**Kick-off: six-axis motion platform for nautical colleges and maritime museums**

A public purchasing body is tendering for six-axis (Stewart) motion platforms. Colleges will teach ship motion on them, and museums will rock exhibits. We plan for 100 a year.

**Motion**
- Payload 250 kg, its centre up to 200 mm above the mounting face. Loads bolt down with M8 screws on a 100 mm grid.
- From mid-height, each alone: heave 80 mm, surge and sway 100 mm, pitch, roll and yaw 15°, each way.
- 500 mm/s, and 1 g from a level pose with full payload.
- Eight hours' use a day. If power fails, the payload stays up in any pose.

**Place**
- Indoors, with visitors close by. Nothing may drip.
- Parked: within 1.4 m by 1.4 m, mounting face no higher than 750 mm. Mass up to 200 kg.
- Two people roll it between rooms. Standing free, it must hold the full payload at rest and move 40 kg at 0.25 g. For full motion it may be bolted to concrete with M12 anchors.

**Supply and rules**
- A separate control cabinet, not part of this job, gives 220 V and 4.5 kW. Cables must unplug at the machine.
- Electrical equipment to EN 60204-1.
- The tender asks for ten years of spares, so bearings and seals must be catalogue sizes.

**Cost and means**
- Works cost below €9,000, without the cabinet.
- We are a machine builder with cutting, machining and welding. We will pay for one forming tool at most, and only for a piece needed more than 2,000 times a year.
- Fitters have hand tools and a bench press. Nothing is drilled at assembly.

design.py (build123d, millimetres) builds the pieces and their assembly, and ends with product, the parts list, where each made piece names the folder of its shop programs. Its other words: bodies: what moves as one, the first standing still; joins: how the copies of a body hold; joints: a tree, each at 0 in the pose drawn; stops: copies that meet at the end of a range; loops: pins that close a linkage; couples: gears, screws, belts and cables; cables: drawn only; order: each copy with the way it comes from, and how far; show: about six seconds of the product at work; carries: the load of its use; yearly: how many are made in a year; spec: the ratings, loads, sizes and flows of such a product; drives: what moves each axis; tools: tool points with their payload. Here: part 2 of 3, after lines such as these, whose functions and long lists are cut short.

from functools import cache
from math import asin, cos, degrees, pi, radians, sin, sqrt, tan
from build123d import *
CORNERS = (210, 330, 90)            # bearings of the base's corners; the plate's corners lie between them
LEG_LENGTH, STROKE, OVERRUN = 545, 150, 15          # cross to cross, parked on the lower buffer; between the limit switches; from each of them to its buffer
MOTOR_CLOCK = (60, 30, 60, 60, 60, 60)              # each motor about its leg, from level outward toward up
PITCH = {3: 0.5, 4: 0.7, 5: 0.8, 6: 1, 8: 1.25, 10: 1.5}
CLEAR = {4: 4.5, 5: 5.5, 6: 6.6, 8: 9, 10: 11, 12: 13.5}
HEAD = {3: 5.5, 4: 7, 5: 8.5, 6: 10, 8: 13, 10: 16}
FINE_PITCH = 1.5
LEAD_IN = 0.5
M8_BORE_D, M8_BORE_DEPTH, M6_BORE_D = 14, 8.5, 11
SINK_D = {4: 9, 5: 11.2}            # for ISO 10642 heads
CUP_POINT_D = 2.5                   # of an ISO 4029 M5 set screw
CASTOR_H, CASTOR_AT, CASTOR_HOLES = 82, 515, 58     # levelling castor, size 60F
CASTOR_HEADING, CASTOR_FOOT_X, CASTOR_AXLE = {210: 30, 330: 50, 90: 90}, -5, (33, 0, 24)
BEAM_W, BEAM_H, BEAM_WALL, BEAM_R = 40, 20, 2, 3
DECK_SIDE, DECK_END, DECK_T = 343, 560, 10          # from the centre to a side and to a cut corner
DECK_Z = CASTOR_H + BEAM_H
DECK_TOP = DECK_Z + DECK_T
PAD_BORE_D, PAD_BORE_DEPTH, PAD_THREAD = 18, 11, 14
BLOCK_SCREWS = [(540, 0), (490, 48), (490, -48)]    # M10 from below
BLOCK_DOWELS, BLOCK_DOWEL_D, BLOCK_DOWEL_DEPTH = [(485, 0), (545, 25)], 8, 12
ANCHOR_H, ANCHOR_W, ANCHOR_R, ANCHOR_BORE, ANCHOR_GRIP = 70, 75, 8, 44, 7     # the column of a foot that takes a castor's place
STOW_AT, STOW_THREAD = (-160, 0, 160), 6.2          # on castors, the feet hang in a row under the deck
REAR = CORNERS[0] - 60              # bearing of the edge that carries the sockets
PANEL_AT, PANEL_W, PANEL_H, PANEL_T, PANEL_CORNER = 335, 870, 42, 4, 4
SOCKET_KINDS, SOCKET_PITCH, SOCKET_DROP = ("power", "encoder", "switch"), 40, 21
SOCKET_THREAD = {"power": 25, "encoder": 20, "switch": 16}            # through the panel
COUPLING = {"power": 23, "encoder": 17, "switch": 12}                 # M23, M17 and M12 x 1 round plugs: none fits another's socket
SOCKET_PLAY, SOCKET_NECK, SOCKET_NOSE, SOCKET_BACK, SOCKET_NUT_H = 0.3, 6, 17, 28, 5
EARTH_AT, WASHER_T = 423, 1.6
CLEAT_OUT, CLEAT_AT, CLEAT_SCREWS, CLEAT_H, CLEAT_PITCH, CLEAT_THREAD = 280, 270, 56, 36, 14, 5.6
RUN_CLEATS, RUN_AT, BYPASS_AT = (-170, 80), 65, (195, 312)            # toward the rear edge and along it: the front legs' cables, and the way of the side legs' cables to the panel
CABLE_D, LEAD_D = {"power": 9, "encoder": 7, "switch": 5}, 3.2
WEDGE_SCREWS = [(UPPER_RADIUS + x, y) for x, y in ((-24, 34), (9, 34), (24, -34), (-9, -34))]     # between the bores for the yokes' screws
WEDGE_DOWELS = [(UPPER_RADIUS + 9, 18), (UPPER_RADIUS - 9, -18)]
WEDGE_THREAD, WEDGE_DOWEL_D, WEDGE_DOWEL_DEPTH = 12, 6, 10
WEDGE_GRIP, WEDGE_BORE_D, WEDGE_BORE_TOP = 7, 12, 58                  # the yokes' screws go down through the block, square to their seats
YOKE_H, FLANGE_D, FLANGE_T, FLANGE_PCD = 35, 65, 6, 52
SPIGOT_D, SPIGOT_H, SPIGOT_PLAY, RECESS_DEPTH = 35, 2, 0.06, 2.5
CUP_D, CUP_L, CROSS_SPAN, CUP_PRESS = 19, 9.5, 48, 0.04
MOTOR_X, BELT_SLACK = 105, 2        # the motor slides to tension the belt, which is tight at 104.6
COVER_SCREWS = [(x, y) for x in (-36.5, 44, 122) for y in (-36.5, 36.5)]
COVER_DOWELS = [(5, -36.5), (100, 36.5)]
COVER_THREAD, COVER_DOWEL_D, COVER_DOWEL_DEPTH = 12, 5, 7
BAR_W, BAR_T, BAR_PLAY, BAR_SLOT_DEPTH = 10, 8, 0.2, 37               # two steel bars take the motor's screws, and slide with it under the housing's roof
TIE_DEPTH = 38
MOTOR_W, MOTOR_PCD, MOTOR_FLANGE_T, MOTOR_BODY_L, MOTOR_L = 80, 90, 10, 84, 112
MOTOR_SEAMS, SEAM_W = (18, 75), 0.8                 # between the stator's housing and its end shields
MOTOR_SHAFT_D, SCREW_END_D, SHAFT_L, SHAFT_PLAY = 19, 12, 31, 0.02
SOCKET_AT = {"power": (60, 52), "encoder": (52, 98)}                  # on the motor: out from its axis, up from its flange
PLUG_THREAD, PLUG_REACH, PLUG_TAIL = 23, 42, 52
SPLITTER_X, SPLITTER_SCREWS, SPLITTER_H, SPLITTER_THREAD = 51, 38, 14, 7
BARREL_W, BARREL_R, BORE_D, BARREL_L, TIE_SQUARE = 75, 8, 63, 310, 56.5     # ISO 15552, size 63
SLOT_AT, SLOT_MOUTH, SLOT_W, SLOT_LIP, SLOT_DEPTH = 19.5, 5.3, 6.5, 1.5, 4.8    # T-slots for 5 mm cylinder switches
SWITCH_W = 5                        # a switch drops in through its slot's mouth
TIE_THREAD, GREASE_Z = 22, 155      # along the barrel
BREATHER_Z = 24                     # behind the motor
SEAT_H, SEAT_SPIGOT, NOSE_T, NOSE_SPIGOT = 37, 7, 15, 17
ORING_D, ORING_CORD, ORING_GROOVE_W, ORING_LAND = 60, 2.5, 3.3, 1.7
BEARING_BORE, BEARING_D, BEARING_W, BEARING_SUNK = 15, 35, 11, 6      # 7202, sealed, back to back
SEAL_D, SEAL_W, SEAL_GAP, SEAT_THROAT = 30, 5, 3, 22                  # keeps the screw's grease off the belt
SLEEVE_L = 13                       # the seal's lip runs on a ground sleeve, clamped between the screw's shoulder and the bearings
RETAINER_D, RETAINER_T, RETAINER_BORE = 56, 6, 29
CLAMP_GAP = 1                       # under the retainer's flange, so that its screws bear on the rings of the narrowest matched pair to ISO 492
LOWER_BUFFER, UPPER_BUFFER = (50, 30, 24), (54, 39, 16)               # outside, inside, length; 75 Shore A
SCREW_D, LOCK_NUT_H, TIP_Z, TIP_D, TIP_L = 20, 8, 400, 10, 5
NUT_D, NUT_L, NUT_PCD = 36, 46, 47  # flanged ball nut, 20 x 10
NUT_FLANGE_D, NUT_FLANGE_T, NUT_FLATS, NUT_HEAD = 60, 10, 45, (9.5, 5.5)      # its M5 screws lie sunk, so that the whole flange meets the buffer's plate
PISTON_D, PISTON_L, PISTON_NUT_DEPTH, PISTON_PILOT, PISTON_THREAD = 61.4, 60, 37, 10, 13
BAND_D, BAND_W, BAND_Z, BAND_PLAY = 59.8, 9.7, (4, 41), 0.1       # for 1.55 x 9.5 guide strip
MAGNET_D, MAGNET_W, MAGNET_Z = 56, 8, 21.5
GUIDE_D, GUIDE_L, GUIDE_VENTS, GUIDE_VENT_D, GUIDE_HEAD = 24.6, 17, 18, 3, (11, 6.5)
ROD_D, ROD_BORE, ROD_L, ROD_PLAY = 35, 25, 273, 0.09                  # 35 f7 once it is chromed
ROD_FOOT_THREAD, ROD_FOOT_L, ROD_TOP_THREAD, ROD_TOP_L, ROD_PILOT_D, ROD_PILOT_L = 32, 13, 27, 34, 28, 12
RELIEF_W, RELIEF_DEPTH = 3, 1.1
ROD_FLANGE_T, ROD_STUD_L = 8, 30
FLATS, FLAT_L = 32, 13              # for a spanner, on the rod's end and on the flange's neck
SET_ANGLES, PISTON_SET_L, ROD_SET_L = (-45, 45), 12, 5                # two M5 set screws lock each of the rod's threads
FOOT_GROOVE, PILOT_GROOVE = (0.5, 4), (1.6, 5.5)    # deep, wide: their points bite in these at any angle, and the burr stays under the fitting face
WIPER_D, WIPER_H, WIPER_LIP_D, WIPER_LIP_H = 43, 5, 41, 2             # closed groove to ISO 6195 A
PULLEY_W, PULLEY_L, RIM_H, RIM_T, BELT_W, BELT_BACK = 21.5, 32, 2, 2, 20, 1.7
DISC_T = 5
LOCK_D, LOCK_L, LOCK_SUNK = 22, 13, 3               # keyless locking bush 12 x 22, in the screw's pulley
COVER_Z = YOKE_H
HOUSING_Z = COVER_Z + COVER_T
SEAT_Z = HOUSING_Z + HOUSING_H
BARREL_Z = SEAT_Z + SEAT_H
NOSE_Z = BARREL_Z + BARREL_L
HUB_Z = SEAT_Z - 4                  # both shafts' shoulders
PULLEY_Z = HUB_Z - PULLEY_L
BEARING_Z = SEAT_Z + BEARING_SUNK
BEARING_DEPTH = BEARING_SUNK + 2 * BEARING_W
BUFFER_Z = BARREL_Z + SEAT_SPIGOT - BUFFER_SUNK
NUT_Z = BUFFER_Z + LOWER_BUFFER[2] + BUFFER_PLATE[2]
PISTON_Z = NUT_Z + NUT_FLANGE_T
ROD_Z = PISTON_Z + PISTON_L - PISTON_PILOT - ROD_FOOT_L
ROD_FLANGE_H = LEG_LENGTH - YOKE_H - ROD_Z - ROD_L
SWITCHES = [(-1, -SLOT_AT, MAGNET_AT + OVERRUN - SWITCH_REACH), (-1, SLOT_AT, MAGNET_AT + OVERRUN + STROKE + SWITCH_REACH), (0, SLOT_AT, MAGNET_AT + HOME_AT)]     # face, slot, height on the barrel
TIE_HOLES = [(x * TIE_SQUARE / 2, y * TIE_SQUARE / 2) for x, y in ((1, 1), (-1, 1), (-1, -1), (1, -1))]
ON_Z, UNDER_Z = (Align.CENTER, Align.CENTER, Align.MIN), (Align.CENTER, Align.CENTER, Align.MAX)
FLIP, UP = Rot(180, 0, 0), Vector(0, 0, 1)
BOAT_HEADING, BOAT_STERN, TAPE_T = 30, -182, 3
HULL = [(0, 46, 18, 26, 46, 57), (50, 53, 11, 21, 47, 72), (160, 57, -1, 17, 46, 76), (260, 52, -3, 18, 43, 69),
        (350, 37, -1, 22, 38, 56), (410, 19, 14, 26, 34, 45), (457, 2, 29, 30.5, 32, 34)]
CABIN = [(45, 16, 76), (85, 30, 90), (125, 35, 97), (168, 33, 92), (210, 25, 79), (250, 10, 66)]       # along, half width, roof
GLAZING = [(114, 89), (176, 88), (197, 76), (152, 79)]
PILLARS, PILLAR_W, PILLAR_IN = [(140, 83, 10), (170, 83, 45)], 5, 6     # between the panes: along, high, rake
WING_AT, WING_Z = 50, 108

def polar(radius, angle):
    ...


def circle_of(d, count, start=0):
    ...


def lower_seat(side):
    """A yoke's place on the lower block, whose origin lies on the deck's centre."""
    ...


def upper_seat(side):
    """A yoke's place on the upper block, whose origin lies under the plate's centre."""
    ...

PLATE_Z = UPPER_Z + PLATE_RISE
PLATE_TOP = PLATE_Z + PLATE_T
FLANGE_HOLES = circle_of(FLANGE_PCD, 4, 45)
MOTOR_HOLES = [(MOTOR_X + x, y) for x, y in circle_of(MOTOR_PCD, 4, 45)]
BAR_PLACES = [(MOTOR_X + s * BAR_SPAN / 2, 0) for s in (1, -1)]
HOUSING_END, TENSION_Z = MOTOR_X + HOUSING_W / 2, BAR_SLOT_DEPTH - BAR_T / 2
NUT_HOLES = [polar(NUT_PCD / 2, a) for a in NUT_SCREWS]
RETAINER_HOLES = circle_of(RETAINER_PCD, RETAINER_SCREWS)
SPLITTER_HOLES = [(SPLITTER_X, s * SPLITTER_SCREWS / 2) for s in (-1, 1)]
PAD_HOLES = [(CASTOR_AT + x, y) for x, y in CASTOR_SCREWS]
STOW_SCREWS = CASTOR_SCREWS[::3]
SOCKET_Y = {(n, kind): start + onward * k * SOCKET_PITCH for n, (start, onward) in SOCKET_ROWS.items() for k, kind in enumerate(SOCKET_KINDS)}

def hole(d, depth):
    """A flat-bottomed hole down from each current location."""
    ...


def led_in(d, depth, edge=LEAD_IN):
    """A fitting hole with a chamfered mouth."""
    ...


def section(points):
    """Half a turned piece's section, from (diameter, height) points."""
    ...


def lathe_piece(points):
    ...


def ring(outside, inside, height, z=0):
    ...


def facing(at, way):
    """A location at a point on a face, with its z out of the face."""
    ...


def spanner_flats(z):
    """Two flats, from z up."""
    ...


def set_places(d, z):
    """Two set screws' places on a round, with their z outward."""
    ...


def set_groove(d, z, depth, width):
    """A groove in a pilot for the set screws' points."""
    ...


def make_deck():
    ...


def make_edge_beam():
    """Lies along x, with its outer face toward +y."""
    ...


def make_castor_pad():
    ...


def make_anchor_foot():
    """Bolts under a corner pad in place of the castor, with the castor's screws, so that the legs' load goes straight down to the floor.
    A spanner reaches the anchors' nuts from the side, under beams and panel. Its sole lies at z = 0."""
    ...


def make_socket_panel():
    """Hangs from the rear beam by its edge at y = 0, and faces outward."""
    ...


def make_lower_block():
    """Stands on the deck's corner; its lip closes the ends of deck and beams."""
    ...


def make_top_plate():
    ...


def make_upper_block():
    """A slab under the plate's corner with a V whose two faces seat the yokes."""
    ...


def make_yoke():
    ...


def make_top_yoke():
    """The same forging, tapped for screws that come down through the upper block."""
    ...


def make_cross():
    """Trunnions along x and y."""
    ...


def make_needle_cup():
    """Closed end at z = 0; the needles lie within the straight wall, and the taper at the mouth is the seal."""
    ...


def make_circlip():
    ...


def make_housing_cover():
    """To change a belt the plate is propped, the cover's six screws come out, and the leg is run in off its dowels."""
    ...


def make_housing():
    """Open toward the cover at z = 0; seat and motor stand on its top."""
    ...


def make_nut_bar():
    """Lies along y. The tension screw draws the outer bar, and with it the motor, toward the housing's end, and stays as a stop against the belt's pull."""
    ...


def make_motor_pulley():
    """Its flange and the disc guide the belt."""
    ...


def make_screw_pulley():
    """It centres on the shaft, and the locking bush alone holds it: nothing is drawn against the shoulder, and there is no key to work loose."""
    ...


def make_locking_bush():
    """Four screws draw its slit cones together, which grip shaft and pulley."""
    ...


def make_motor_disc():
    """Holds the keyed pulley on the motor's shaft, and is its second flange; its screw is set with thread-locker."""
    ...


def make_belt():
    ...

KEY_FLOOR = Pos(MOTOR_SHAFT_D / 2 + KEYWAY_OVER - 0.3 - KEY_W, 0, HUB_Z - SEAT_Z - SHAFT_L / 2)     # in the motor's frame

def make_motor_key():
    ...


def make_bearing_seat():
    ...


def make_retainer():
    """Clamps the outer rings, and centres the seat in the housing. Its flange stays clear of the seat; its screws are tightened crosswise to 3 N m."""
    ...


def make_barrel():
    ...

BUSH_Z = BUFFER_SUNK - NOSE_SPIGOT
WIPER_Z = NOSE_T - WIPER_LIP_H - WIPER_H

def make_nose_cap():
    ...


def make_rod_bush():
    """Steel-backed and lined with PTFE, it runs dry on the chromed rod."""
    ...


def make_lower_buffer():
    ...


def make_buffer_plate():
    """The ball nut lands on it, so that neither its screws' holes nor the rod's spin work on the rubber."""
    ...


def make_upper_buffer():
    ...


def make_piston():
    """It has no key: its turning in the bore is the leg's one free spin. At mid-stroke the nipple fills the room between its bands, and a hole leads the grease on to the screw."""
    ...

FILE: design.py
def threaded_end(d, length):
    """A fine thread from its tip at 0 to its shoulder, with chamfer and relief."""
    neck = d - 2 * RELIEF_DEPTH
    return [(d - 2, 0), (d, 1), (d, length - RELIEF_W), (neck, length - RELIEF_W), (neck, length)]


ROD_SKIN = ROD_D - ROD_PLAY
ROD_OUTSIDE = [*threaded_end(ROD_FOOT_THREAD, ROD_FOOT_L), (ROD_SKIN - 0.6, ROD_FOOT_L), (ROD_SKIN, ROD_FOOT_L + 0.3), (ROD_SKIN, ROD_L - 1.5), (ROD_SKIN - 1, ROD_L)]
ROD_TOP_CORE = ROD_TOP_THREAD - 1.6
ROD_TOP_SEAT = [(ROD_PILOT_D + 2 * LEAD_IN, ROD_L), (ROD_PILOT_D, ROD_L - LEAD_IN), (ROD_PILOT_D, ROD_L - ROD_PILOT_L)]
ROD_SET_Z, FOOT_GROOVE_Z = ROD_L - ROD_PILOT_L / 2, ROD_FOOT_L + PISTON_PILOT / 2


def make_rod():
    """Both its threads pass the screw's torque, 11 N m at most, to the upper joint. Each is set with thread-locker and pulled up on its shoulder with 80 N m by the flats
    (the piston is held by its air holes), at whatever angle that gives; two cup-point set screws then lock it."""
    thread_end = ROD_L - ROD_PILOT_L - ROD_TOP_L
    with BuildPart() as rod:
        revolve(section([(ROD_BORE, 0), *ROD_OUTSIDE, *ROD_TOP_SEAT, (ROD_TOP_THREAD, ROD_L - ROD_PILOT_L), (ROD_TOP_THREAD, thread_end), (ROD_TOP_CORE, thread_end), (ROD_TOP_CORE, thread_end - RELIEF_W), (ROD_BORE, thread_end - RELIEF_W)]))
        spanner_flats(ROD_L - FLAT_L)
        set_groove(ROD_SKIN, FOOT_GROOVE_Z, *FOOT_GROOVE)
        with Locations(*set_places(ROD_D, ROD_SET_Z)):
            hole(5, (ROD_D - ROD_BORE) / 2)
    return rod.part


STUD_L, PILOT_SKIN = ROD_STUD_L + ROD_PILOT_L - 0.5, ROD_PILOT_D - 0.05
ROD_FLANGE_OUTSIDE = [*[(d, z - STUD_L) for d, z in threaded_end(ROD_TOP_THREAD, ROD_STUD_L)], (PILOT_SKIN, ROD_STUD_L - STUD_L), (PILOT_SKIN, 0),
                      (ROD_D - 1, 0), (ROD_D, LEAD_IN), (ROD_D, ROD_FLANGE_H - ROD_FLANGE_T - 2), (ROD_D + 4, ROD_FLANGE_H - ROD_FLANGE_T),
                      (FLANGE_D - 1, ROD_FLANGE_H - ROD_FLANGE_T), (FLANGE_D, ROD_FLANGE_H - ROD_FLANGE_T + LEAD_IN), (FLANGE_D, ROD_FLANGE_H - LEAD_IN), (FLANGE_D - 1, ROD_FLANGE_H)]


def make_rod_flange():
    """Bears on the rod's end at z = 0, and takes a DIN 65 flange."""
    with BuildPart() as flange:
        revolve(section([(0, -STUD_L), *ROD_FLANGE_OUTSIDE, (0, ROD_FLANGE_H)]))
        spanner_flats(0)
        set_groove(PILOT_SKIN, ROD_SET_Z - ROD_L, *PILOT_GROOVE)
        with Locations((0, 0, ROD_FLANGE_H)):
            led_in(SPIGOT_D, RECESS_DEPTH)
            with Locations(*FLANGE_HOLES):
                hole(6, ROD_FLANGE_T)
    return flange.part


GUIDE_OUTSIDE = [(GUIDE_D - 2 * LEAD_IN, 0), (GUIDE_D, LEAD_IN), (GUIDE_D, GUIDE_L - 1), (GUIDE_D - 2, GUIDE_L)]


def make_tip_guide():
    """Steadies the screw's tip in the rod, and keeps the nut from running off; its screw is set with thread-locker."""
    with BuildPart() as guide:
        revolve(section([(0, 0), *GUIDE_OUTSIDE, (0, GUIDE_L)]))
        with Locations(FLIP):
            led_in(TIP_D, TIP_L + 0.5)
        with Locations((0, 0, GUIDE_L)):
            hole(CLEAR[6], GUIDE_L)
            hole(*GUIDE_HEAD)
            with Locations(*circle_of(GUIDE_VENTS, 2)):
                hole(GUIDE_VENT_D, GUIDE_L)
    return guide.part


# ---------------------------------------------------------------- bought parts of the cylinder
def shaft_end(d):
    """Outline of a pulley's seat, from its end up to its shoulder at z = 0."""
    return [(d - 2 * LEAD_IN, -SHAFT_L), (d - SHAFT_PLAY, LEAD_IN - SHAFT_L), (d - SHAFT_PLAY, 0)]


def make_ball_screw():
    """The pulley's shoulder lies at z = 0."""
    collar, tip = BEARING_Z + 2 * BEARING_W + SLEEVE_L - HUB_Z, TIP_Z - HUB_Z
    with BuildPart() as screw:  # its groove and the nut's balls are left out
        revolve(section([(0, -SHAFT_L), *shaft_end(SCREW_END_D), (BEARING_BORE, 0), (BEARING_BORE, collar), (SCREW_D, collar), (SCREW_D, tip), (TIP_D - 0.03, tip),
                         (TIP_D - 0.03, tip + TIP_L), (6, tip + TIP_L), (6, tip - 10), (0, tip - 10)]))
    return screw.part


def make_ball_nut():
    body = NUT_D - 0.03
    with BuildPart() as nut:
        revolve(section([(SCREW_D + 0.06, 0), (NUT_FLANGE_D, 0), (NUT_FLANGE_D, NUT_FLANGE_T), (body, NUT_FLANGE_T), (body, NUT_L - 1), (body - 2, NUT_L), (SCREW_D + 0.06, NUT_L)]))
        Box(BORE_D, NUT_FLATS, NUT_L, align=ON_Z, mode=Mode.INTERSECT)
        with Locations(*[Pos(*p) * FLIP for p in NUT_HOLES]):
            hole(CLEAR[5], NUT_FLANGE_T)
            hole(*NUT_HEAD)
    return nut.part


def make_inner_ring():
    return ring(21.4, BEARING_BORE, BEARING_W)


def make_outer_ring():
    return lathe_piece([(29, 0), (BEARING_D, 0), (BEARING_D, BEARING_W), (29, BEARING_W), (29, BEARING_W - 0.3), (21.46, BEARING_W - 0.3), (21.46, 0.3), (29, 0.3)])


def make_seal_sleeve():
    return lathe_piece([(BEARING_BORE, 0), (SCREW_D - 0.6, 0), (SCREW_D, 1), (SCREW_D, SLEEVE_L - 1), (SCREW_D - 0.6, SLEEVE_L), (BEARING_BORE, SLEEVE_L)])


def make_lock_nut():
    with BuildPart() as nut:
        revolve(section([(BEARING_BORE, 0), (25, 0), (25, LOCK_NUT_H - 2), (21, LOCK_NUT_H), (BEARING_BORE, LOCK_NUT_H)]))
        with PolarLocations(12.5, 4):
            Box(4, 4, LOCK_NUT_H, align=ON_Z, mode=Mode.SUBTRACT)
    return nut.part


def make_lip_seal(outside, shaft, height):
    """Its open side, at z = 0, faces the grease."""
    return lathe_piece([(outside, 0), (outside, height), (shaft + 3, height), (shaft - 0.2, 1.5), (shaft + 1.5, 0), (shaft + 4, height - 2), (outside - 2.5, height - 2), (outside - 2.5, 0)])


def make_wiper():
    top = WIPER_H + WIPER_LIP_H + 1
    return lathe_piece([(ROD_D + 2, 0), (WIPER_D, 0), (WIPER_D, WIPER_H), (WIPER_LIP_D - 0.4, WIPER_H), (WIPER_LIP_D - 1, top - 1), (ROD_D + 1, top), (ROD_SKIN - 0.2, top)])


def make_o_ring():
    with BuildPart() as o_ring:
        Torus((ORING_D + ORING_CORD) / 2, ORING_CORD / 2)
    return o_ring.part


def split_ring(outside, inside, height):
    with BuildPart() as band:
        add(ring(outside, inside, height))
        Box(outside, 3, height, align=(Align.MIN, Align.CENTER, Align.MIN), mode=Mode.SUBTRACT)
    return band.part


def make_guide_band():
    return split_ring(BORE_D - BAND_PLAY, BAND_D, BAND_W - 0.2)


def make_magnet_ring():
    return split_ring(PISTON_D - 0.6, MAGNET_D, MAGNET_W - 0.2)


def make_grease_nipple():
    with BuildPart() as nipple:
        revolve(section([(0, -5), (6, -5), (6, 0), (4.5, 0), (4.5, 4.5), (6.5, 6), (6.5, 7), (4, 9), (0, 9)]))
        with BuildSketch():
            RegularPolygon(3.5, 6, major_radius=False)
        extrude(amount=3)
    return nipple.part


def make_breather():
    with BuildPart() as breather:
        revolve(section([(0, -4), (5, -4), (5, 0), (6, 0), (6, 3.5), (0, 3.5)]))
        with BuildSketch():
            RegularPolygon(4, 6, major_radius=False)
        extrude(amount=3)
    return breather.part


def make_switch():
    """Drops into a T-slot whose mouth is at x = 0; its lead leaves at z = -15."""
    with BuildPart() as switch:  # without the bar that its screw turns under the slot's lips
        Box(SLOT_DEPTH, SWITCH_W, 30, align=(Align.MAX, Align.CENTER, Align.CENTER))
    return switch.part


def make_splitter():
    with BuildPart() as splitter:
        with BuildSketch():
            RectangleRounded(18, SPLITTER_SCREWS + 12, 3)
            with GridLocations(0, SPLITTER_SCREWS, 1, 2):
                Circle(1.7, mode=Mode.SUBTRACT)
        extrude(amount=SPLITTER_H)
        with Locations((0, 0, SPLITTER_H)), GridLocations(0, 10, 1, 3):
            Cylinder(4, 6, align=ON_Z)
    return splitter.part


# ---------------------------------------------------------------- servo motor: flange face at z = 0, sockets toward +y
def make_motor_case():
    corners = circle_of(MOTOR_PCD, 4, 45)
    out, up = SOCKET_AT["power"]
    with BuildPart() as case:
        with BuildSketch() as flange:
            Rectangle(MOTOR_W, MOTOR_W)
            chamfer(flange.vertices(), 3)
        extrude(amount=MOTOR_BODY_L)
        with BuildSketch(Plane.XY.offset(MOTOR_FLANGE_T)):
            with Locations(*[(x * 1.13, y * 1.13) for x, y in corners]):
                RectangleRounded(20, 20, 6)
            with PolarLocations(MOTOR_W / 2, 4), GridLocations(0, 40, 1, 2):
                Circle(1.2)
        extrude(amount=MOTOR_BODY_L, mode=Mode.SUBTRACT)
        with BuildSketch(*[Plane.XY.offset(z) for z in MOTOR_SEAMS]):
            Rectangle(MOTOR_W + 2, MOTOR_W + 2)
            Rectangle(MOTOR_W - 1, MOTOR_W - 1, mode=Mode.SUBTRACT)
        extrude(amount=SEAM_W, mode=Mode.SUBTRACT)
        Cylinder(35, 3, align=UNDER_Z)
        with BuildSketch(Plane.XZ.offset(1 - MOTOR_W / 2)):
            with Locations((0, up)):
                RectangleRounded(36, 44, 4)
        extrude(amount=MOTOR_W / 2 - 1 - out)
        with Locations(facing((0, out, up), (0, 1, 0))):
            Cylinder(PLUG_THREAD / 2, 10, align=ON_Z)
        with Locations(*[(*p, MOTOR_FLANGE_T) for p in corners]):
            hole(6, MOTOR_FLANGE_T)
        revolve(section([(0, -3), (26, -3), (26, 1), (42, 1), (42, 13), (72, 13), (72, 75), (28, 75), (28, 83), (16, 83), (16, MOTOR_BODY_L), (0, MOTOR_BODY_L)]), mode=Mode.SUBTRACT)
    return case.part


def make_motor_cover():
    out, up = SOCKET_AT["encoder"]
    with BuildPart() as cover:
        with BuildSketch(Plane.XY.offset(MOTOR_BODY_L)) as plan:
            Rectangle(68, 68)
            chamfer(plan.vertices(), 14)
        extrude(amount=MOTOR_L - MOTOR_BODY_L)
        chamfer(cover.edges().group_by(Axis.Z)[-1], 2)
        with Locations((0, out, up)):
            Box(30, out - 30, 26, align=(Align.CENTER, Align.MAX, Align.CENTER))
        with Locations(facing((0, out, up), (0, 1, 0))):
            Cylinder(PLUG_THREAD / 2, 10, align=ON_Z)
        with Locations(Pos(0, 0, MOTOR_BODY_L) * FLIP):
            hole(60, MOTOR_L - MOTOR_BODY_L - 3)
    return cover.part


def make_motor_rotor():
    """Shaft, magnets, brake disc and code disc."""
    end = [(0, 16 - SHAFT_L), (5, 16 - SHAFT_L), (5, -SHAFT_L), *shaft_end(MOTOR_SHAFT_D)]      # tapped M5
    with BuildPart() as rotor:
        revolve(section([*[(d, z + HUB_Z - SEAT_Z) for d, z in end], (24, HUB_Z - SEAT_Z), (24, 0.95), (19.96, 0.95), (19.96, 13.05), (24, 13.05), (24, 20), (41, 20), (41, 50), (18, 50),
                         (18, 59), (52, 59), (52, 62), (18, 62), (18, 74.95), (11.96, 74.95), (11.96, 90), (34, 90), (34, 91), (0, 91)]))
        add(KEY_FLOOR * make_motor_key(), mode=Mode.SUBTRACT)
    return rotor.part


def make_motor_stator():
    return lathe_piece([(46, 14), (66, 14), (66, 20), (72, 20), (72, 50), (66, 50), (66, 55), (46, 55), (46, 50), (42, 50), (42, 20), (46, 20)])


def make_motor_brake():
    return lathe_piece([(30, 56), (64, 56), (64, 75), (22, 75), (22, 62.2), (56, 62.2), (56, 58.8), (30, 58.8)])


def make_motor_front_bearing():
    return ring(42, 20, 12, 1)  # 6004


def make_motor_rear_bearing():
    return ring(28, 12, 8, 75)  # 6001


def make_encoder_board():
    with BuildPart() as board:
        with Locations((0, 0, MOTOR_BODY_L + 9)):
            Cylinder(25, 1.6, align=ON_Z)
            with PolarLocations(21.5, 3):
                Cylinder(2.5, 9, align=UNDER_Z)
            with GridLocations(16, 16, 2, 2):
                Box(9, 9, 3, align=ON_Z)
    return board.part


def make_rating_plate():
    with BuildPart() as plate:
        with Locations((-MOTOR_W / 2, 0, 50)):
            Box(0.5, 21, 46, align=(Align.MAX, Align.CENTER, Align.CENTER))
    return plate.part


def make_elbow_plug():
    """Its coupling nut stands on z = 0, and the cable leaves toward -x."""
    bend = 13
    with BuildPart() as plug:
        revolve(section([(PLUG_THREAD, 0), (27, 0), (28, 1), (28, 13), (27, 14), (22, 14), (22, 19), (25, 19), (25, 25), (21, 25), (21, PLUG_REACH - bend), (0, PLUG_REACH - bend), (0, 10), (PLUG_THREAD, 10)]))
        with BuildSketch(Plane.XY.offset(PLUG_REACH - bend)):
            Circle(10.5)
        revolve(axis=Axis((-bend, 0, PLUG_REACH - bend), (0, -1, 0)), revolution_arc=90)
        with Locations(facing((-bend, 0, PLUG_REACH), (-1, 0, 0))):
            add(lathe_piece([(0, 0), (21, 0), (21, 5), (24, 5), (24, 17), (17, 19), (17, 25), (20, 25), (20, 31), (14, 31), (12, PLUG_TAIL - bend), (0, PLUG_TAIL - bend)]))
    return plug.part


# ---------------------------------------------------------------- bought parts of the base
def make_panel_socket(kind):
    """It ends a leg's cable, which its back shell grips, and goes through the panel from behind; the cabinet's plug screws onto its nose. The panel's face is at z = 0."""
    thread, coupling, gland, back = SOCKET_THREAD[kind], COUPLING[kind], CABLE_D[kind] + 5, -PANEL_T - SOCKET_BACK
    with BuildPart() as socket:
        revolve(section([(0, back), (gland, back), (gland, back + 7), (coupling, back + 7), (coupling, -PANEL_T - 3), (thread, -PANEL_T - 3), (thread, SOCKET_NECK),
                         (coupling, SOCKET_NECK), (coupling, SOCKET_NOSE), (coupling - 3, SOCKET_NOSE), (coupling - 3, SOCKET_NECK + 2), (0, SOCKET_NECK + 2)]))
        with BuildSketch(Plane.XY.offset(-PANEL_T)):
            RegularPolygon(round(1.2 * thread) / 2, 6, major_radius=False)
        extrude(amount=-4)
        with Locations((0, coupling / 2 - 1.5, SOCKET_NECK)):
            Box(1.5, 1.5, SOCKET_NOSE - SOCKET_NECK, align=ON_Z)    # the key
    return socket.part


def make_socket_nut(kind):
    with BuildPart() as nut:
        with BuildSketch():
            RegularPolygon(round(1.2 * SOCKET_THREAD[kind]) / 2, 6, major_radius=False)
            Circle(SOCKET_THREAD[kind] / 2, mode=Mode.SUBTRACT)
        extrude(amount=SOCKET_NUT_H)
    return nut.part


def make_cable_cleat():
    """Hangs from z = 0; the cables pass along y."""
    with BuildPart() as cleat:
        Box(CLEAT_SCREWS + 12, 16, CLEAT_H, align=UNDER_Z)
        for k, d in enumerate(CABLE_D.values()):
            with Locations(facing(((k - 1) * CLEAT_PITCH, 8, 8 - CLEAT_H), (0, 1, 0))):
                hole(d, 16)
        with GridLocations(CLEAT_SCREWS, 0, 2, 1):
            hole(CLEAR[4], CLEAT_H)
    return cleat.part


def make_castor_plate():
    with BuildPart() as plate:
        with BuildSketch(Plane.XY.offset(CASTOR_H)):
            RectangleRounded(73, 73, 7)
            with GridLocations(CASTOR_HOLES, CASTOR_HOLES, 2, 2):
                Circle(CLEAR[6] / 2, mode=Mode.SUBTRACT)
        extrude(amount=-4)
        with Locations((0, 0, CASTOR_H - 4)):
            Cylinder(28, 10, align=UNDER_Z)
    return plate.part


def make_castor_body():
    """The levelling pad lies under the swivel, and the wheel trails toward +x."""
    with BuildPart() as body:
        for z, nose, tail in ((10, 27, 34), (20, 30, 37), (44, 30, 35), (CASTOR_H - 14, 28, 24)):
            with BuildSketch(Plane.XY.offset(z)):
                with BuildLine():
                    Line((5, nose), (tail, 16))
                    ThreePointArc((tail, 16), (tail + 15, 0), (tail, -16))
                    Line((tail, -16), (5, -nose))
                    ThreePointArc((5, -nose), (5 - nose, 0), (5, nose))
                make_face()
        loft(ruled=True)
        with Locations((-14, 0, 47)):
            Box(60, 80, 18, mode=Mode.SUBTRACT)
        with Locations((CASTOR_FOOT_X, 0, 38)):
            hole(14, 28)
        with Locations(Pos(CASTOR_AXLE) * Rot(90, 0, 0)):
            Box(42, 44, 21, mode=Mode.SUBTRACT)
            Cylinder(4, 26)
    return body.part


def make_castor_thumb_wheel():
    with BuildPart() as wheel:
        with BuildSketch(Plane.XY.offset(38)):
            Circle(19.5)
            with PolarLocations(20, 12):
                Circle(2.5, mode=Mode.SUBTRACT)
            Circle(7, mode=Mode.SUBTRACT)
        extrude(amount=14)
    return wheel.part


def make_castor_foot():
    return lathe_piece([(0, 0), (36, 0), (36, 6), (30, 8), (14, 8), (14, 52), (0, 52)])


def make_castor_wheel():
    return lathe_piece([(8, -10), (36, -10), (40, -8), (40, 8), (36, 10), (8, 10)])


# ---------------------------------------------------------------- the boat
@cache
def boat_body():
    with BuildPart() as boat:
        for x, half, keel, chine, sheer, deck in HULL:
            with BuildSketch(Plane.YZ.offset(x)):
                with BuildLine():
                    Polyline((half, sheer), (0.85 * half, chine), (0, keel), (-0.85 * half, chine), (-half, sheer))
                    Spline((-half, sheer), (-0.7 * half, sheer + 0.7 * (deck - sheer)), (0, deck), (0.7 * half, sheer + 0.7 * (deck - sheer)), (half, sheer))
                make_face()
        loft()
        split(bisect_by=Plane.XY)
        for x, half, roof in CABIN:
            with BuildSketch(Plane.YZ.offset(x)):
                with Locations((0, 58)):
                    Ellipse(half, roof - 58)
        loft()
        with BuildSketch(Plane.XZ):
            Polygon((WING_AT - 46, 50), (WING_AT + 30, 50), (WING_AT + 12, WING_Z - 12), (WING_AT - 12, WING_Z - 12), align=None)
        extrude(amount=14, both=True)
        with Locations(facing((2, 0, 28), (-1, 0, -0.15))):
            Cylinder(2.5, 18, align=ON_Z)
            with Locations((0, 0, 16)), PolarLocations(6, 3):
                Box(14, 8, 2, rotation=(30, 0, 0))
        with Locations((14, 0, 0)):
            Box(7, 2, 20, align=ON_Z)
    return boat.part


def glazing_room():
    with BuildPart() as room:
        with BuildSketch(Plane.XZ):
            Polygon(*GLAZING[::-1], align=None)
        extrude(amount=60, both=True)
        for side in (1, -1):
            with BuildSketch(Plane.XZ.offset(side * PILLAR_IN)):
                for x, z, rake in PILLARS:
                    with Locations((x, z)):
                        Rectangle(PILLAR_W, 30, rotation=rake)
            extrude(amount=side * 60, mode=Mode.SUBTRACT)
    return room.part


def make_boat_hull():
    with BuildPart() as hull:
        add(boat_body())
        add(glazing_room(), mode=Mode.SUBTRACT)
    return hull.part


def make_boat_glazing():
    with BuildPart() as glazing:
        add(boat_body())
        add(glazing_room(), mode=Mode.INTERSECT)
    return glazing.part


def make_boat_wing():
    with BuildPart() as wing:
        with BuildSketch(Plane.XZ):
            Polygon((WING_AT - 14, WING_Z - 12), (WING_AT + 14, WING_Z - 12), (WING_AT + 14, WING_Z - 3), (WING_AT - 22, WING_Z + 4), align=None)
        extrude(amount=34, both=True)
    return wing.part


def make_boat_tape():
    with BuildPart() as tape:
        with Locations((265, 0, 0)):
            Box(200, 24, TAPE_T, align=UNDER_Z)
    return tape.part


# ---------------------------------------------------------------- standard parts
def make_cap_screw(size, length):
    with BuildPart() as screw:  # ISO 4762
        revolve(section([(0, -length), (size - 1, -length), (size, 0.5 - length), (size, 0), (HEAD[size], 0), (HEAD[size], 0.9 * size), (HEAD[size] - 0.2 * size, size), (0, size)]))
        with BuildSketch(Plane.XY.offset(size)):
            RegularPolygon({3: 2.5, 4: 3, 5: 4, 6: 5, 8: 6, 10: 8}[size] / 2, 6, major_radius=False)
        extrude(amount=-0.55 * size, mode=Mode.SUBTRACT)
    return screw.part


def make_countersunk_screw(size, length):
    with BuildPart() as screw:  # ISO 10642
        revolve(section([(0, -length), (size - 1, -length), (size, 0.5 - length), (size, (size - SINK_D[size]) / 2), (SINK_D[size], 0), (0, 0)]))
        with BuildSketch():
            RegularPolygon({4: 2.5, 5: 3}[size] / 2, 6, major_radius=False)
        extrude(amount=-0.44 * size, mode=Mode.SUBTRACT)
    return screw.part


def make_set_screw(length):
    """Its cup point lies at z = 0."""
    with BuildPart() as screw:  # ISO 4029, M5
        revolve(section([(0, CUP_POINT_D / 2 * tan(radians(30))), (CUP_POINT_D, 0), (5, (5 - CUP_POINT_D) / 2), (5, length), (0, length)]))
        with BuildSketch(Plane.XY.offset(length)):
            RegularPolygon(1.25, 6, major_radius=False)
        extrude(amount=-2, mode=Mode.SUBTRACT)
    return screw.part


def make_washer():
    return ring(12, 6.4, WASHER_T)  # ISO 7089, M6


def make_dowel(d, length):
    return lathe_piece([(0, 0), (d - 1, 0), (d, 0.5), (d, length - 0.5), (d - 1, length), (0, length)])  # ISO 2338


# ---------------------------------------------------------------- places
COPIES = []


def put(piece, body, owner, *places):
    """Notes the copies of a piece, the body that carries them and the leg or corner that owns them."""
    for place in places:
        count = sum(c[0] == piece for c in COPIES)
        COPIES.append((piece, f"{piece}-{count + 1}", body, owner, place))


def copies(piece, shape):
    return [place * shape for kind, _, _, _, place in COPIES if kind == piece]


def named(piece, owner=None):
    return [name for kind, name, _, whose, _ in COPIES if kind == piece and owner in (None, whose)]


def place_of(name):
    return next(c[4] for c in COPIES if c[1] == name)


def point(place, *xyz):
    return list((place * Pos(*xyz)).position)


def way(place, *xyz):
    return list((place * Pos(*xyz)).position - place.position)


def at_holes(place, holes, z, turn=Location()):
    return [place * Pos(x, y, z) * turn for x, y in holes]


class Leg:
    """The frames of one leg as it stands; z runs up the leg."""

    def __init__(self, n):
        self.n, self.side = n, 1 if n % 2 else -1
        bearing = CORNERS[n // 2 % 3]
        self.corner, self.edge = Rot(0, 0, bearing), Rot(0, 0, bearing + 60 * self.side)
        self.base_yoke = Pos(0, 0, DECK_TOP) * self.corner * lower_seat(self.side).location
        self.top_yoke = Pos(0, 0, PLATE_Z) * self.edge * upper_seat(self.side).location
        self.foot, self.head = (Vector(point(yoke, 0, 0, YOKE_H)) for yoke in (self.base_yoke, self.top_yoke))
        self.axis = (self.head - self.foot).normalized()
        base_pin, top_pin = (Vector(way(yoke, 1, 0, 0)) for yoke in (self.base_yoke, self.top_yoke))
        out = base_pin.cross(self.axis).normalized() * -self.side
        rod_pin = top_pin.cross(self.axis).normalized()
        c, s = polar(1, MOTOR_CLOCK[n - 1])
        self.barrel = Plane(self.foot, x_dir=out * c + self.axis.cross(out) * s * -self.side, z_dir=self.axis).location
        self.rod = Plane(self.foot, x_dir=rod_pin, z_dir=self.axis).location
        self.barrel_yoke = Plane(self.foot + self.axis * YOKE_H, x_dir=out, z_dir=-self.axis).location
        self.rod_yoke = self.rod * Pos(0, 0, LEG_LENGTH - YOKE_H)
        self.lower_cross = Plane(self.foot, x_dir=base_pin, z_dir=base_pin.cross(out)).location
        self.upper_cross = Plane(self.head, x_dir=rod_pin, z_dir=rod_pin.cross(top_pin)).location
        self.motor = self.barrel * Pos(MOTOR_X, 0, SEAT_Z) * Rot(0, 0, 90 - 90 * self.side)
        self.cleat = self.edge * Pos(CLEAT_OUT, -self.side * CLEAT_AT, DECK_Z) * Rot(0, 0, 90 * self.side)


LEGS = [Leg(n) for n in range(1, 7)]
MOTOR_PARTS = ["Motor case", "Motor cover", "Motor stator", "Motor brake", "Motor front bearing", "Motor rear bearing", "Encoder board", "Rating plate"]
CASTOR_PARTS = ["Castor plate", "Castor body", "Castor thumb wheel", "Castor foot", "Castor wheel"]

put("Deck", "base", "base", Pos(0, 0, DECK_Z) * Rot(0, 0, CORNERS[0]))
put("Top plate", "top", "top", Pos(0, 0, PLATE_Z) * Rot(0, 0, CORNERS[0] + 60))
for piece in ("Boat hull", "Boat glazing", "Boat wing", "Boat tape"):
    put(piece, "top", "top", Rot(0, 0, BOAT_HEADING) * Pos(BOAT_STERN, 0, PLATE_TOP + TAPE_T))

rear = Rot(0, 0, REAR)
panel = rear * Plane.YZ.location * Pos(0, CASTOR_H, PANEL_AT)
put("Socket panel", "base", "base", panel * Pos(0, 0, -PANEL_T))
put("Earth washer", "base", "base", panel * Pos(EARTH_AT, -SOCKET_DROP))
put("Earth screw", "base", "base", panel * Pos(EARTH_AT, -SOCKET_DROP, WASHER_T))
for cleat in [leg.cleat for leg in LEGS] + [rear * Pos(x, s * RUN_AT, DECK_Z) * Rot(0, 0, 90 * s) for x in RUN_CLEATS for s in (-1, 1)]:
    put("Cable cleat", "base", "base", cleat)
    put("Cleat screw", "base", "base", *at_holes(cleat, circle_of(CLEAT_SCREWS, 2), -CLEAT_H, FLIP))
for y in STOW_AT:
    stowed = rear * Pos(0, y, DECK_Z - ANCHOR_H)
    put("Anchor foot", "base", "base", stowed)
    put("Stow screw", "base", "base", *at_holes(stowed, STOW_SCREWS, ANCHOR_H - ANCHOR_GRIP, FLIP))

for bearing in CORNERS:
    corner, edge, owner = Rot(0, 0, bearing), Rot(0, 0, bearing + 60), f"corner {bearing}"
    swivel = Pos(*polar(CASTOR_AT, bearing)) * Rot(0, 0, CASTOR_HEADING[bearing])
    put("Edge beam", "base", owner, edge * Pos(DECK_SIDE - BEAM_W / 2, 0, CASTOR_H + BEAM_H / 2) * Rot(0, 0, -90))
    put("Castor pad", "base", owner, corner * Pos(0, 0, CASTOR_H))
    put("Lower block", "base", owner, corner * Pos(0, 0, DECK_TOP))
    put("Block dowel", "base", owner, *at_holes(corner, BLOCK_DOWELS, DECK_TOP + BLOCK_DOWEL_DEPTH - 20))
    put("Block screw", "base", owner, *at_holes(corner, BLOCK_SCREWS, CASTOR_H + PAD_BORE_DEPTH, FLIP))
    put("Castor plate", "base", owner, corner * Pos(CASTOR_AT, 0))
    put("Castor body", "base", owner, swivel)
    put("Castor thumb wheel", "base", owner, swivel * Pos(CASTOR_FOOT_X, 0))
    put("Castor foot", "base", owner, swivel * Pos(CASTOR_FOOT_X, 0))
    put("Castor wheel", "base", owner, swivel * Pos(CASTOR_AXLE) * Rot(90, 0, 0))
    put("Castor screw", "base", owner, *at_holes(corner, PAD_HOLES, CASTOR_H - 4, FLIP))
    put("Upper block", "top", owner, edge * Pos(0, 0, PLATE_Z))
    put("Plate dowel", "top", owner, *at_holes(edge, WEDGE_DOWELS, PLATE_Z - WEDGE_DOWEL_DEPTH))
    put("Plate screw", "top", owner, *at_holes(edge, WEDGE_SCREWS, PLATE_TOP - M8_BORE_DEPTH))

for leg in LEGS:
    n, b = leg.n, leg.barrel
    barrel, rod, screw, rotor = f"barrel {n}", f"rod {n}", f"screw {n}", f"rotor {n}"
    up = lambda z, frame=b: frame * Pos(0, 0, z)
    for body, yoke in (("base", leg.base_yoke), (barrel, leg.barrel_yoke), (rod, leg.rod_yoke), ("top", leg.top_yoke)):
        eyes = [yoke * facing((s * CROSS_SPAN / 2, 0, YOKE_H), (s, 0, 0)) for s in (1, -1)]
        put("Top yoke" if body == "top" else "Yoke", body, n, yoke)
        put("Needle cup", body, n, *eyes)
        put("Circlip", body, n, *eyes)
        heads = at_holes(yoke, FLANGE_HOLES, -WEDGE_GRIP, FLIP) if body == "top" else at_holes(yoke, FLANGE_HOLES, FLANGE_T)
        put("Cover yoke screw" if body == barrel else "Yoke screw", body, n, *heads)
    put("Cross", f"lower cross {n}", n, leg.lower_cross)
    put("Cross", f"upper cross {n}", n, leg.upper_cross)

    put("Housing cover", barrel, n, up(COVER_Z))
    put("Cover screw", barrel, n, *at_holes(b, COVER_SCREWS, COVER_Z, FLIP))
    put("Cover dowel", barrel, n, *at_holes(b, COVER_DOWELS, HOUSING_Z + COVER_DOWEL_DEPTH - 14))
    put("Housing", barrel, n, up(HOUSING_Z))
    put("Tie screw", barrel, n, *at_holes(b, TIE_HOLES, HOUSING_Z + TIE_DEPTH, FLIP))
    put("Belt", barrel, n, up(PULLEY_Z + (PULLEY_W - BELT_W) / 2))
    put("Bearing seat", barrel, n, up(SEAT_Z))
    put("Retainer", barrel, n, up(SEAT_Z - CLAMP_GAP))
    put("Retainer screw", barrel, n, *at_holes(b, RETAINER_HOLES, SEAT_Z - CLAMP_GAP - RETAINER_T, FLIP))
    put("Bearing outer ring", barrel, n, up(BEARING_Z), up(BEARING_Z + BEARING_W))
    put("Shaft seal", barrel, n, up(SEAT_Z + BEARING_DEPTH + SEAL_GAP + SEAL_W) * FLIP)
    put("Lower buffer", barrel, n, up(BUFFER_Z))
    put("Buffer plate", barrel, n, up(BUFFER_Z + LOWER_BUFFER[2]))
    put("O-ring", barrel, n, up(BARREL_Z + SEAT_SPIGOT - ORING_LAND - ORING_GROOVE_W / 2), up(NOSE_Z - NOSE_SPIGOT + ORING_LAND + ORING_GROOVE_W / 2))
    put("Barrel", barrel, n, up(BARREL_Z))
    put("Grease nipple", barrel, n, b * facing((0, -BARREL_W / 2, BARREL_Z + GREASE_Z), (0, -1, 0)))
    put("Breather", barrel, n, b * facing((BARREL_W / 2, 0, BARREL_Z + BREATHER_Z), (1, 0, 0)))
    put("Switch", barrel, n, *[b * Rot(0, 0, 90 * face) * Pos(BARREL_W / 2, slot, BARREL_Z + z) for face, slot, z in SWITCHES])
    put("Splitter", barrel, n, b * Pos(SPLITTER_X, 0, SEAT_Z))
    put("Splitter screw", barrel, n, *at_holes(b, SPLITTER_HOLES, SEAT_Z + SPLITTER_H))
    put("Nose cap", barrel, n, up(NOSE_Z))
    put("Nose screw", barrel, n, *at_holes(b, TIE_HOLES, NOSE_Z + NOSE_T - M8_BORE_DEPTH))
    put("Rod bush", barrel, n, up(NOSE_Z + BUSH_Z))
    put("Upper buffer", barrel, n, up(NOSE_Z + BUSH_Z - UPPER_BUFFER[2]))
    put("Wiper", barrel, n, up(NOSE_Z + WIPER_Z))

    for piece in MOTOR_PARTS:
        put(piece, barrel, n, leg.motor)
    put("Motor screw", barrel, n, *at_holes(b, MOTOR_HOLES, SEAT_Z + MOTOR_FLANGE_T))
    put("Nut bar", barrel, n, *at_holes(b, BAR_PLACES, HOUSING_Z + BAR_SLOT_DEPTH - BAR_T))
    put("Tension screw", barrel, n, b * facing((HOUSING_END, 0, HOUSING_Z + TENSION_Z), (1, 0, 0)))
    for kind, (out, z) in SOCKET_AT.items():
        put(f"{kind.title()} elbow", barrel, n, b * Plane((MOTOR_X, leg.side * out, SEAT_Z + z), x_dir=(1, 0, 0), z_dir=(0, leg.side, 0)).location)
    motor_axis = leg.motor * Pos(0, 0, -SEAT_Z)
    put("Motor rotor", rotor, n, leg.motor)
    put("Motor key", rotor, n, leg.motor * KEY_FLOOR)
    put("Motor pulley", rotor, n, up(PULLEY_Z, motor_axis))
    put("Motor disc", rotor, n, up(PULLEY_Z - DISC_T, motor_axis))
    put("Disc screw", rotor, n, up(PULLEY_Z - DISC_T, motor_axis) * FLIP)

    put("Screw pulley", screw, n, up(PULLEY_Z))
    put("Locking bush", screw, n, up(PULLEY_Z + LOCK_SUNK))
    put("Ball screw", screw, n, up(HUB_Z))
    put("Bearing inner ring", screw, n, up(BEARING_Z), up(BEARING_Z + BEARING_W))
    put("Seal sleeve", screw, n, up(BEARING_Z + 2 * BEARING_W))
    put("Lock nut", screw, n, up(BEARING_Z - LOCK_NUT_H))
    put("Tip guide", screw, n, up(TIP_Z))
    put("Tip screw", screw, n, up(TIP_Z + GUIDE_L - GUIDE_HEAD[1]))

    put("Ball nut", rod, n, up(NUT_Z, leg.rod))
    put("Nut screw", rod, n, *at_holes(leg.rod, NUT_HOLES, NUT_Z + NUT_HEAD[1], FLIP))
    put("Piston", rod, n, up(PISTON_Z, leg.rod))
    put("Guide band", rod, n, *[up(PISTON_Z + z + 0.1, leg.rod) for z in BAND_Z])
    put("Magnet ring", rod, n, up(PISTON_Z + MAGNET_Z + 0.1, leg.rod))
    put("Piston set screw", rod, n, *[leg.rod * at for at in set_places(ROD_SKIN - 2 * FOOT_GROOVE[0], ROD_Z + FOOT_GROOVE_Z)])
    put("Rod", rod, n, up(ROD_Z, leg.rod))
    put("Rod set screw", rod, n, *[leg.rod * at for at in set_places(PILOT_SKIN - 2 * PILOT_GROOVE[0], ROD_Z + ROD_SET_Z)])
    put("Rod flange", rod, n, up(ROD_Z + ROD_L, leg.rod))

    for kind in SOCKET_KINDS:
        mouth = panel * Pos(SOCKET_Y[n, kind], -SOCKET_DROP)
        put(f"{kind.title()} socket", "base", n, mouth)
        put(f"{kind.title()} socket nut", "base", n, mouth)


if __name__ == "__main__":
    assembly = Compound(children=[
        *copies("Deck", make_deck()),  # Deck
        *copies("Edge beam", make_edge_beam()),  # Edge beam
        *copies("Castor pad", make_castor_pad()),  # Castor pad
        *copies("Anchor foot", make_anchor_foot()),  # Anchor foot
        *copies("Stow screw", make_cap_screw(5, 12)),  # Stow screw
        *copies("Socket panel", make_socket_panel()),  # Socket panel
        *copies("Lower block", make_lower_block()),  # Lower block
        *copies("Block dowel", make_dowel(BLOCK_DOWEL_D, 20)),  # Block dowel
        *copies("Block screw", make_cap_screw(10, 35)),  # Block screw
        *copies("Castor plate", make_castor_plate()),  # Castor plate
        *copies("Castor body", make_castor_body()),  # Castor body
        *copies("Castor thumb wheel", make_castor_thumb_wheel()),  # Castor thumb wheel
        *copies("Castor foot", make_castor_foot()),  # Castor foot
        *copies("Castor wheel", make_castor_wheel()),  # Castor wheel
        *copies("Castor screw", make_cap_screw(6, 16)),  # Castor screw
        *copies("Cable cleat", make_cable_cleat()),  # Cable cleat
        *copies("Cleat screw", make_cap_screw(4, 40)),  # Cleat screw
        *copies("Earth washer", make_washer()),  # Earth washer
        *copies("Earth screw", make_cap_screw(6, 8)),  # Earth screw
        *copies("Power socket", make_panel_socket("power")),  # Power socket
        *copies("Power socket nut", make_socket_nut("power")),  # Power socket nut
        *copies("Encoder socket", make_panel_socket("encoder")),  # Encoder socket
        *copies("Encoder socket nut", make_socket_nut("encoder")),  # Encoder socket nut
        *copies("Switch socket", make_panel_socket("switch")),  # Switch socket
        *copies("Switch socket nut", make_socket_nut("switch")),  # Switch socket nut
        *copies("Yoke", make_yoke()),  # Yoke
        *copies("Top yoke", make_top_yoke()),  # Top yoke
        *copies("Cross", make_cross()),  # Cross
        *copies("Needle cup", make_needle_cup()),  # Needle cup
        *copies("Circlip", make_circlip()),  # Circlip
        *copies("Yoke screw", make_cap_screw(6, 14)),  # Yoke screw
        *copies("Cover yoke screw", make_cap_screw(6, 16)),  # Cover yoke screw
        *copies("Housing cover", make_housing_cover()),  # Housing cover
        *copies("Cover screw", make_cap_screw(5, 20)),  # Cover screw
        *copies("Cover dowel", make_dowel(COVER_DOWEL_D, 14)),  # Cover dowel
        *copies("Housing", make_housing()),  # Housing
        *copies("Tie screw", make_cap_screw(8, 60)),  # Tie screw
        *copies("Belt", make_belt()),  # Belt
        *copies("Motor pulley", make_motor_pulley()),  # Motor pulley
        *copies("Screw pulley", make_screw_pulley()),  # Screw pulley
        *copies("Motor disc", make_motor_disc()),  # Motor disc
        *copies("Disc screw", make_countersunk_screw(5, 16)),  # Disc screw
        *copies("Motor key", make_motor_key()),  # Motor key
        *copies("Locking bush", make_locking_bush()),  # Locking bush
        *copies("Motor case", make_motor_case()),  # Motor case
        *copies("Motor cover", make_motor_cover()),  # Motor cover
        *copies("Motor rotor", make_motor_rotor()),  # Motor rotor
        *copies("Motor stator", make_motor_stator()),  # Motor stator
        *copies("Motor brake", make_motor_brake()),  # Motor brake
        *copies("Motor front bearing", make_motor_front_bearing()),  # Motor front bearing
        *copies("Motor rear bearing", make_motor_rear_bearing()),  # Motor rear bearing
        *copies("Encoder board", make_encoder_board()),  # Encoder board
        *copies("Rating plate", make_rating_plate()),  # Rating plate
        *copies("Motor screw", make_cap_screw(5, 25)),  # Motor screw
        *copies("Nut bar", make_nut_bar()),  # Nut bar
        *copies("Tension screw", make_countersunk_screw(4, 16)),  # Tension screw
        *copies("Power elbow", make_elbow_plug()),  # Power elbow
        *copies("Encoder elbow", make_elbow_plug()),  # Encoder elbow
        *copies("Bearing seat", make_bearing_seat()),  # Bearing seat
        *copies("Bearing outer ring", make_outer_ring()),  # Bearing outer ring
        *copies("Bearing inner ring", make_inner_ring()),  # Bearing inner ring
        *copies("Retainer", make_retainer()),  # Retainer
        *copies("Retainer screw", make_cap_screw(5, 20)),  # Retainer screw
        *copies("Lock nut", make_lock_nut()),  # Lock nut
        *copies("Shaft seal", make_lip_seal(SEAL_D, SCREW_D, SEAL_W)),  # Shaft seal
        *copies("Seal sleeve", make_seal_sleeve()),  # Seal sleeve
        *copies("Lower buffer", make_lower_buffer()),  # Lower buffer
        *copies("Buffer plate", make_buffer_plate()),  # Buffer plate
        *copies("Ball screw", make_ball_screw()),  # Ball screw
        *copies("Ball nut", make_ball_nut()),  # Ball nut
        *copies("Nut screw", make_cap_screw(5, 16)),  # Nut screw
        *copies("Tip guide", make_tip_guide()),  # Tip guide
        *copies("Tip screw", make_cap_screw(6, 16)),  # Tip screw
        *copies("Piston", make_piston()),  # Piston
        *copies("Guide band", make_guide_band()),  # Guide band
        *copies("Magnet ring", make_magnet_ring()),  # Magnet ring
        *copies("Piston set screw", make_set_screw(PISTON_SET_L)),  # Piston set screw
        *copies("Rod", make_rod()),  # Rod
        *copies("Rod set screw", make_set_screw(ROD_SET_L)),  # Rod set screw
        *copies("Rod flange", make_rod_flange()),  # Rod flange
        *copies("Barrel", make_barrel()),  # Barrel
        *copies("O-ring", make_o_ring()),  # O-ring
        *copies("Grease nipple", make_grease_nipple()),  # Grease nipple
        *copies("Breather", make_breather()),  # Breather
        *copies("Switch", make_switch()),  # Switch
        *copies("Splitter", make_splitter()),  # Splitter
        *copies("Splitter screw", make_cap_screw(3, 20)),  # Splitter screw
        *copies("Nose cap", make_nose_cap()),  # Nose cap
        *copies("Nose screw", make_cap_screw(8, 25)),  # Nose screw
        *copies("Rod bush", make_rod_bush()),  # Rod bush
        *copies("Upper buffer", make_upper_buffer()),  # Upper buffer
        *copies("Wiper", make_wiper()),  # Wiper
        *copies("Upper block", make_upper_block()),  # Upper block
        *copies("Plate dowel", make_dowel(WEDGE_DOWEL_D, 20)),  # Plate dowel
        *copies("Plate screw", make_cap_screw(8, 16)),  # Plate screw
        *copies("Top plate", make_top_plate()),  # Top plate
        *copies("Boat tape", make_boat_tape()),  # Boat tape
        *copies("Boat hull", make_boat_hull()),  # Boat hull
        *copies("Boat glazing", make_boat_glazing()),  # Boat glazing
        *copies("Boat wing", make_boat_wing()),  # Boat wing
    ])


# ---------------------------------------------------------------- the product
def made(name, material, finish, **more):
    return name, {"folder": name.lower().replace(" ", "_"), "material": material, "finish": finish, **more}


def bought(name, what, finish=None, material=None, grams=None, **more):
    facts = {"bought": what, "finish": finish, "material": material, "grams": grams, **more}
    return name, {key: value for key, value in facts.items() if value is not None}


def thread(male, d, pitch, start, end):
    ends = [p if isinstance(p, list) else [0, 0, p] for p in (start, end)]
    return {"male": male, "d": d, "pitch": pitch, "from": ends[0], "to": ends[1]}


def motor_socket(kind):
    out, z = SOCKET_AT[kind]
    return [thread(True, PLUG_THREAD, 1, [0, out, z], [0, out + 10, z])]


def connector(kind, rating, grams):
    name, d = kind.title(), SOCKET_THREAD[kind]
    return [bought(f"{name} socket", f"keyed rear-mount panel connector with M{COUPLING[kind]} x 1 coupling thread and cable gland, {rating}, pins", "nickel", "brass", grams,
                   threads=[thread(True, d, FINE_PITCH, -2, SOCKET_NECK)]),
            bought(f"{name} socket nut", f"connector lock nut M{d} x 1.5", "nickel", "brass", threads=[thread(False, d, FINE_PITCH, 0, SOCKET_NUT_H)])]


STEEL, ALU = "mild steel S235", "aluminium 6061-T6"
GREY, ANODISED, MOTOR_BLACK = "#c3c5c2 paint", "#1b1b1d anodised", "#232327 paint"
MOTOR = "AC servo motor, 80 frame, 750 W 220 V 4.2 A, 2.4 N m, 3000 rpm rated and 5000 at most, with thermal protector, 24 V holding brake and 17-bit absolute encoder"
BALL_SCREW = "ball screw 20 x 10 with flanged nut, ends machined"
BEARING = "sealed angular contact ball bearing 7202-2RS, 15 x 35 x 11, of a pair matched back to back (DB) for a light preload"
CASTOR = "levelling castor 60F, 250 kg"
BOAT = "model speedboat"

PIECES = dict([
    made("Deck", STEEL, GREY), made("Edge beam", STEEL, GREY), made("Castor pad", STEEL, GREY), made("Socket panel", STEEL, GREY), made("Anchor foot", ALU, "aluminium"),
    made("Lower block", STEEL, GREY), made("Upper block", STEEL, GREY), made("Top plate", ALU, GREY),
    made("Yoke", "steel C45", "zinc steel"), made("Top yoke", "steel C45", "zinc steel"),      # made, since stock joints of this size bend 45 degrees at most
    made("Housing", ALU, ANODISED), made("Housing cover", ALU, ANODISED),
    made("Bearing seat", ALU, ANODISED), made("Nose cap", ALU, ANODISED),
    made("Barrel", "aluminium 6063-T6", "aluminium"),
    made("Retainer", "steel C45", "blackened steel"), made("Buffer plate", STEEL, "zinc steel"),
    made("Motor disc", ALU, "aluminium"), made("Nut bar", STEEL, "zinc steel"),
    made("Piston", ALU, "aluminium", threads=[thread(False, ROD_FOOT_THREAD, FINE_PITCH, PISTON_NUT_DEPTH, PISTON_L - PISTON_PILOT)]),
    made("Rod", "steel C45", "chrome", threads=[thread(True, ROD_FOOT_THREAD, FINE_PITCH, 0, ROD_FOOT_L - RELIEF_W),
                                               thread(False, ROD_TOP_THREAD, FINE_PITCH, ROD_L - ROD_PILOT_L, ROD_L - ROD_PILOT_L - ROD_TOP_L)]),
    made("Rod flange", "steel C45", "chrome", threads=[thread(True, ROD_TOP_THREAD, FINE_PITCH, -STUD_L, ROD_STUD_L - RELIEF_W - STUD_L)]),
    made("Tip guide", "phosphor bronze", "bronze"),
    made("Lower buffer", "rubber NBR", "black rubber"), made("Upper buffer", "rubber NBR", "black rubber"),

    bought("Motor case", MOTOR, MOTOR_BLACK, "aluminium", 620, threads=motor_socket("power")),
    bought("Motor cover", MOTOR, MOTOR_BLACK, "aluminium", 110, threads=motor_socket("encoder")),
    bought("Motor rotor", MOTOR, "steel", "steel", 600, threads=[thread(False, 5, PITCH[5], HUB_Z - SEAT_Z - SHAFT_L, HUB_Z - SEAT_Z - SHAFT_L + 16)]),
    bought("Motor stator", MOTOR, "copper", "steel", 900), bought("Motor brake", MOTOR, "blackened steel", "steel", 450),
    bought("Motor front bearing", MOTOR, "steel", "steel", 70), bought("Motor rear bearing", MOTOR, "steel", "steel", 20),
    bought("Encoder board", MOTOR, "green plastic", "FR4", 15), bought("Rating plate", MOTOR, "white paint", "aluminium", 1),
    *[bought(name, f"keyed elbow plug M23, {rating}", "#5a5955 paint", "aluminium", 70, threads=[thread(False, PLUG_THREAD, 1, 0, 10)])
      for name, rating in (("Power elbow", "8 poles, 630 V 20 A"), ("Encoder elbow", "12 poles, 160 V 7 A"))],
    bought("Belt", "toothed belt HTD 360-5M-20", "black rubber", "rubber CR", 28),
    bought("Motor pulley", "stock hobbed timing pulley HTD 24-5M-20, hard anodised, one flange, bore 19 H7 with keyway", "aluminium", "aluminium"),
    bought("Screw pulley", "stock hobbed timing pulley HTD 36-5M-20, hard anodised, no flanges, bore 12 H7 and 22 H7 for a locking bush", "aluminium", "aluminium"),
    bought("Motor key", "parallel key DIN 6885 A 6 x 6 x 22", "steel", "steel"), bought("Locking bush", "keyless locking bush 12 x 22 x 13, 30 N m, with four M2.5 clamp screws", "steel", "steel"),
    bought("Ball screw", BALL_SCREW, "steel", "steel", 760, threads=[thread(True, BEARING_BORE, 1, 0, BEARING_Z - HUB_Z + 1), thread(False, 6, PITCH[6], TIP_Z - HUB_Z + TIP_L, TIP_Z - HUB_Z - 10)]),
    bought("Ball nut", BALL_SCREW, "steel", "steel", 350),
    bought("Bearing outer ring", BEARING, "steel", "steel", 32), bought("Bearing inner ring", BEARING, "steel", "steel", 14),
    bought("Lock nut", "self-locking slotted bearing nut M15 x 1", "blackened steel", "steel", 16, threads=[thread(False, BEARING_BORE, 1, 0, LOCK_NUT_H)]),
    bought("Shaft seal", "shaft seal 20 x 30 x 5", "black rubber", "rubber NBR", 4), bought("Wiper", "snap-in rod wiper ISO 6195 A, 35 x 43 x 5/8", "black rubber", "rubber NBR", 5),
    bought("Seal sleeve", "hardened, plunge-ground seal sleeve IR 15 x 20 x 13", "steel", "steel", 14),
    bought("Rod bush", "self-lubricating wrapped plain bush ISO 3547 P1, steel-backed, PTFE-lined, 35 x 39 x 20", "dark grey paint", "steel", 35),
    bought("O-ring", "ORING 60x2.5"),
    bought("Guide band", "PTFE guide band 9.5 x 1.55, for a 63 mm bore", "#7a5a3a plastic", "PTFE", 8, flexible=True), bought("Magnet ring", "split rubber-bonded ferrite magnet ring, axially magnetised, Br 0.24 T, for a 63 mm piston", "black rubber", "rubber NBR", 12),
    bought("Switch", "drop-in magnetic cylinder switch for a T-slot, 24 V 100 mA, with clamp screw", "black plastic", "PA6", 3),
    bought("Splitter", "three-way sensor splitter M8, 24 V 2 A", "black plastic", "PA6", 20),
    bought("Grease nipple", "grease nipple DIN 71412 A M6", "zinc steel", "steel", 3, threads=[thread(True, 6, PITCH[6], 0, -5)]),
    bought("Breather", "sintered breather M5", "brass", "brass", 2, threads=[thread(True, 5, PITCH[5], 0, -4)]),
    bought("Cross", "universal joint cross 19 x 48, case-hardened and ground", "blackened steel", "steel", 70),
    bought("Needle cup", "sealed needle bearing cup 19 for a universal joint", "steel", "steel", 14),
    bought("Circlip", "circlip DIN 472 19 x 1", "steel", "spring steel", 1, flexible=True),      # picked by thickness to take up the cross's end play; all alike here
    *[bought(name, f"cup point set screw ISO 4029 M5 x {length}", "blackened steel", "steel", threads=[thread(True, 5, PITCH[5], length, (5 - CUP_POINT_D) / 2)])
      for name, length in (("Piston set screw", PISTON_SET_L), ("Rod set screw", ROD_SET_L))],
    bought("Tension screw", "ISO10642 M4x16", "blackened steel"),
    bought("Castor plate", CASTOR, "zinc steel", "steel", 280), bought("Castor body", CASTOR, "#8f8d7a paint", "aluminium", 330),
    bought("Castor thumb wheel", CASTOR, "#8a1820 plastic", "PA6", 20), bought("Castor foot", CASTOR, "black plastic", "steel", 90), bought("Castor wheel", CASTOR, "black plastic", "PA6", 50),
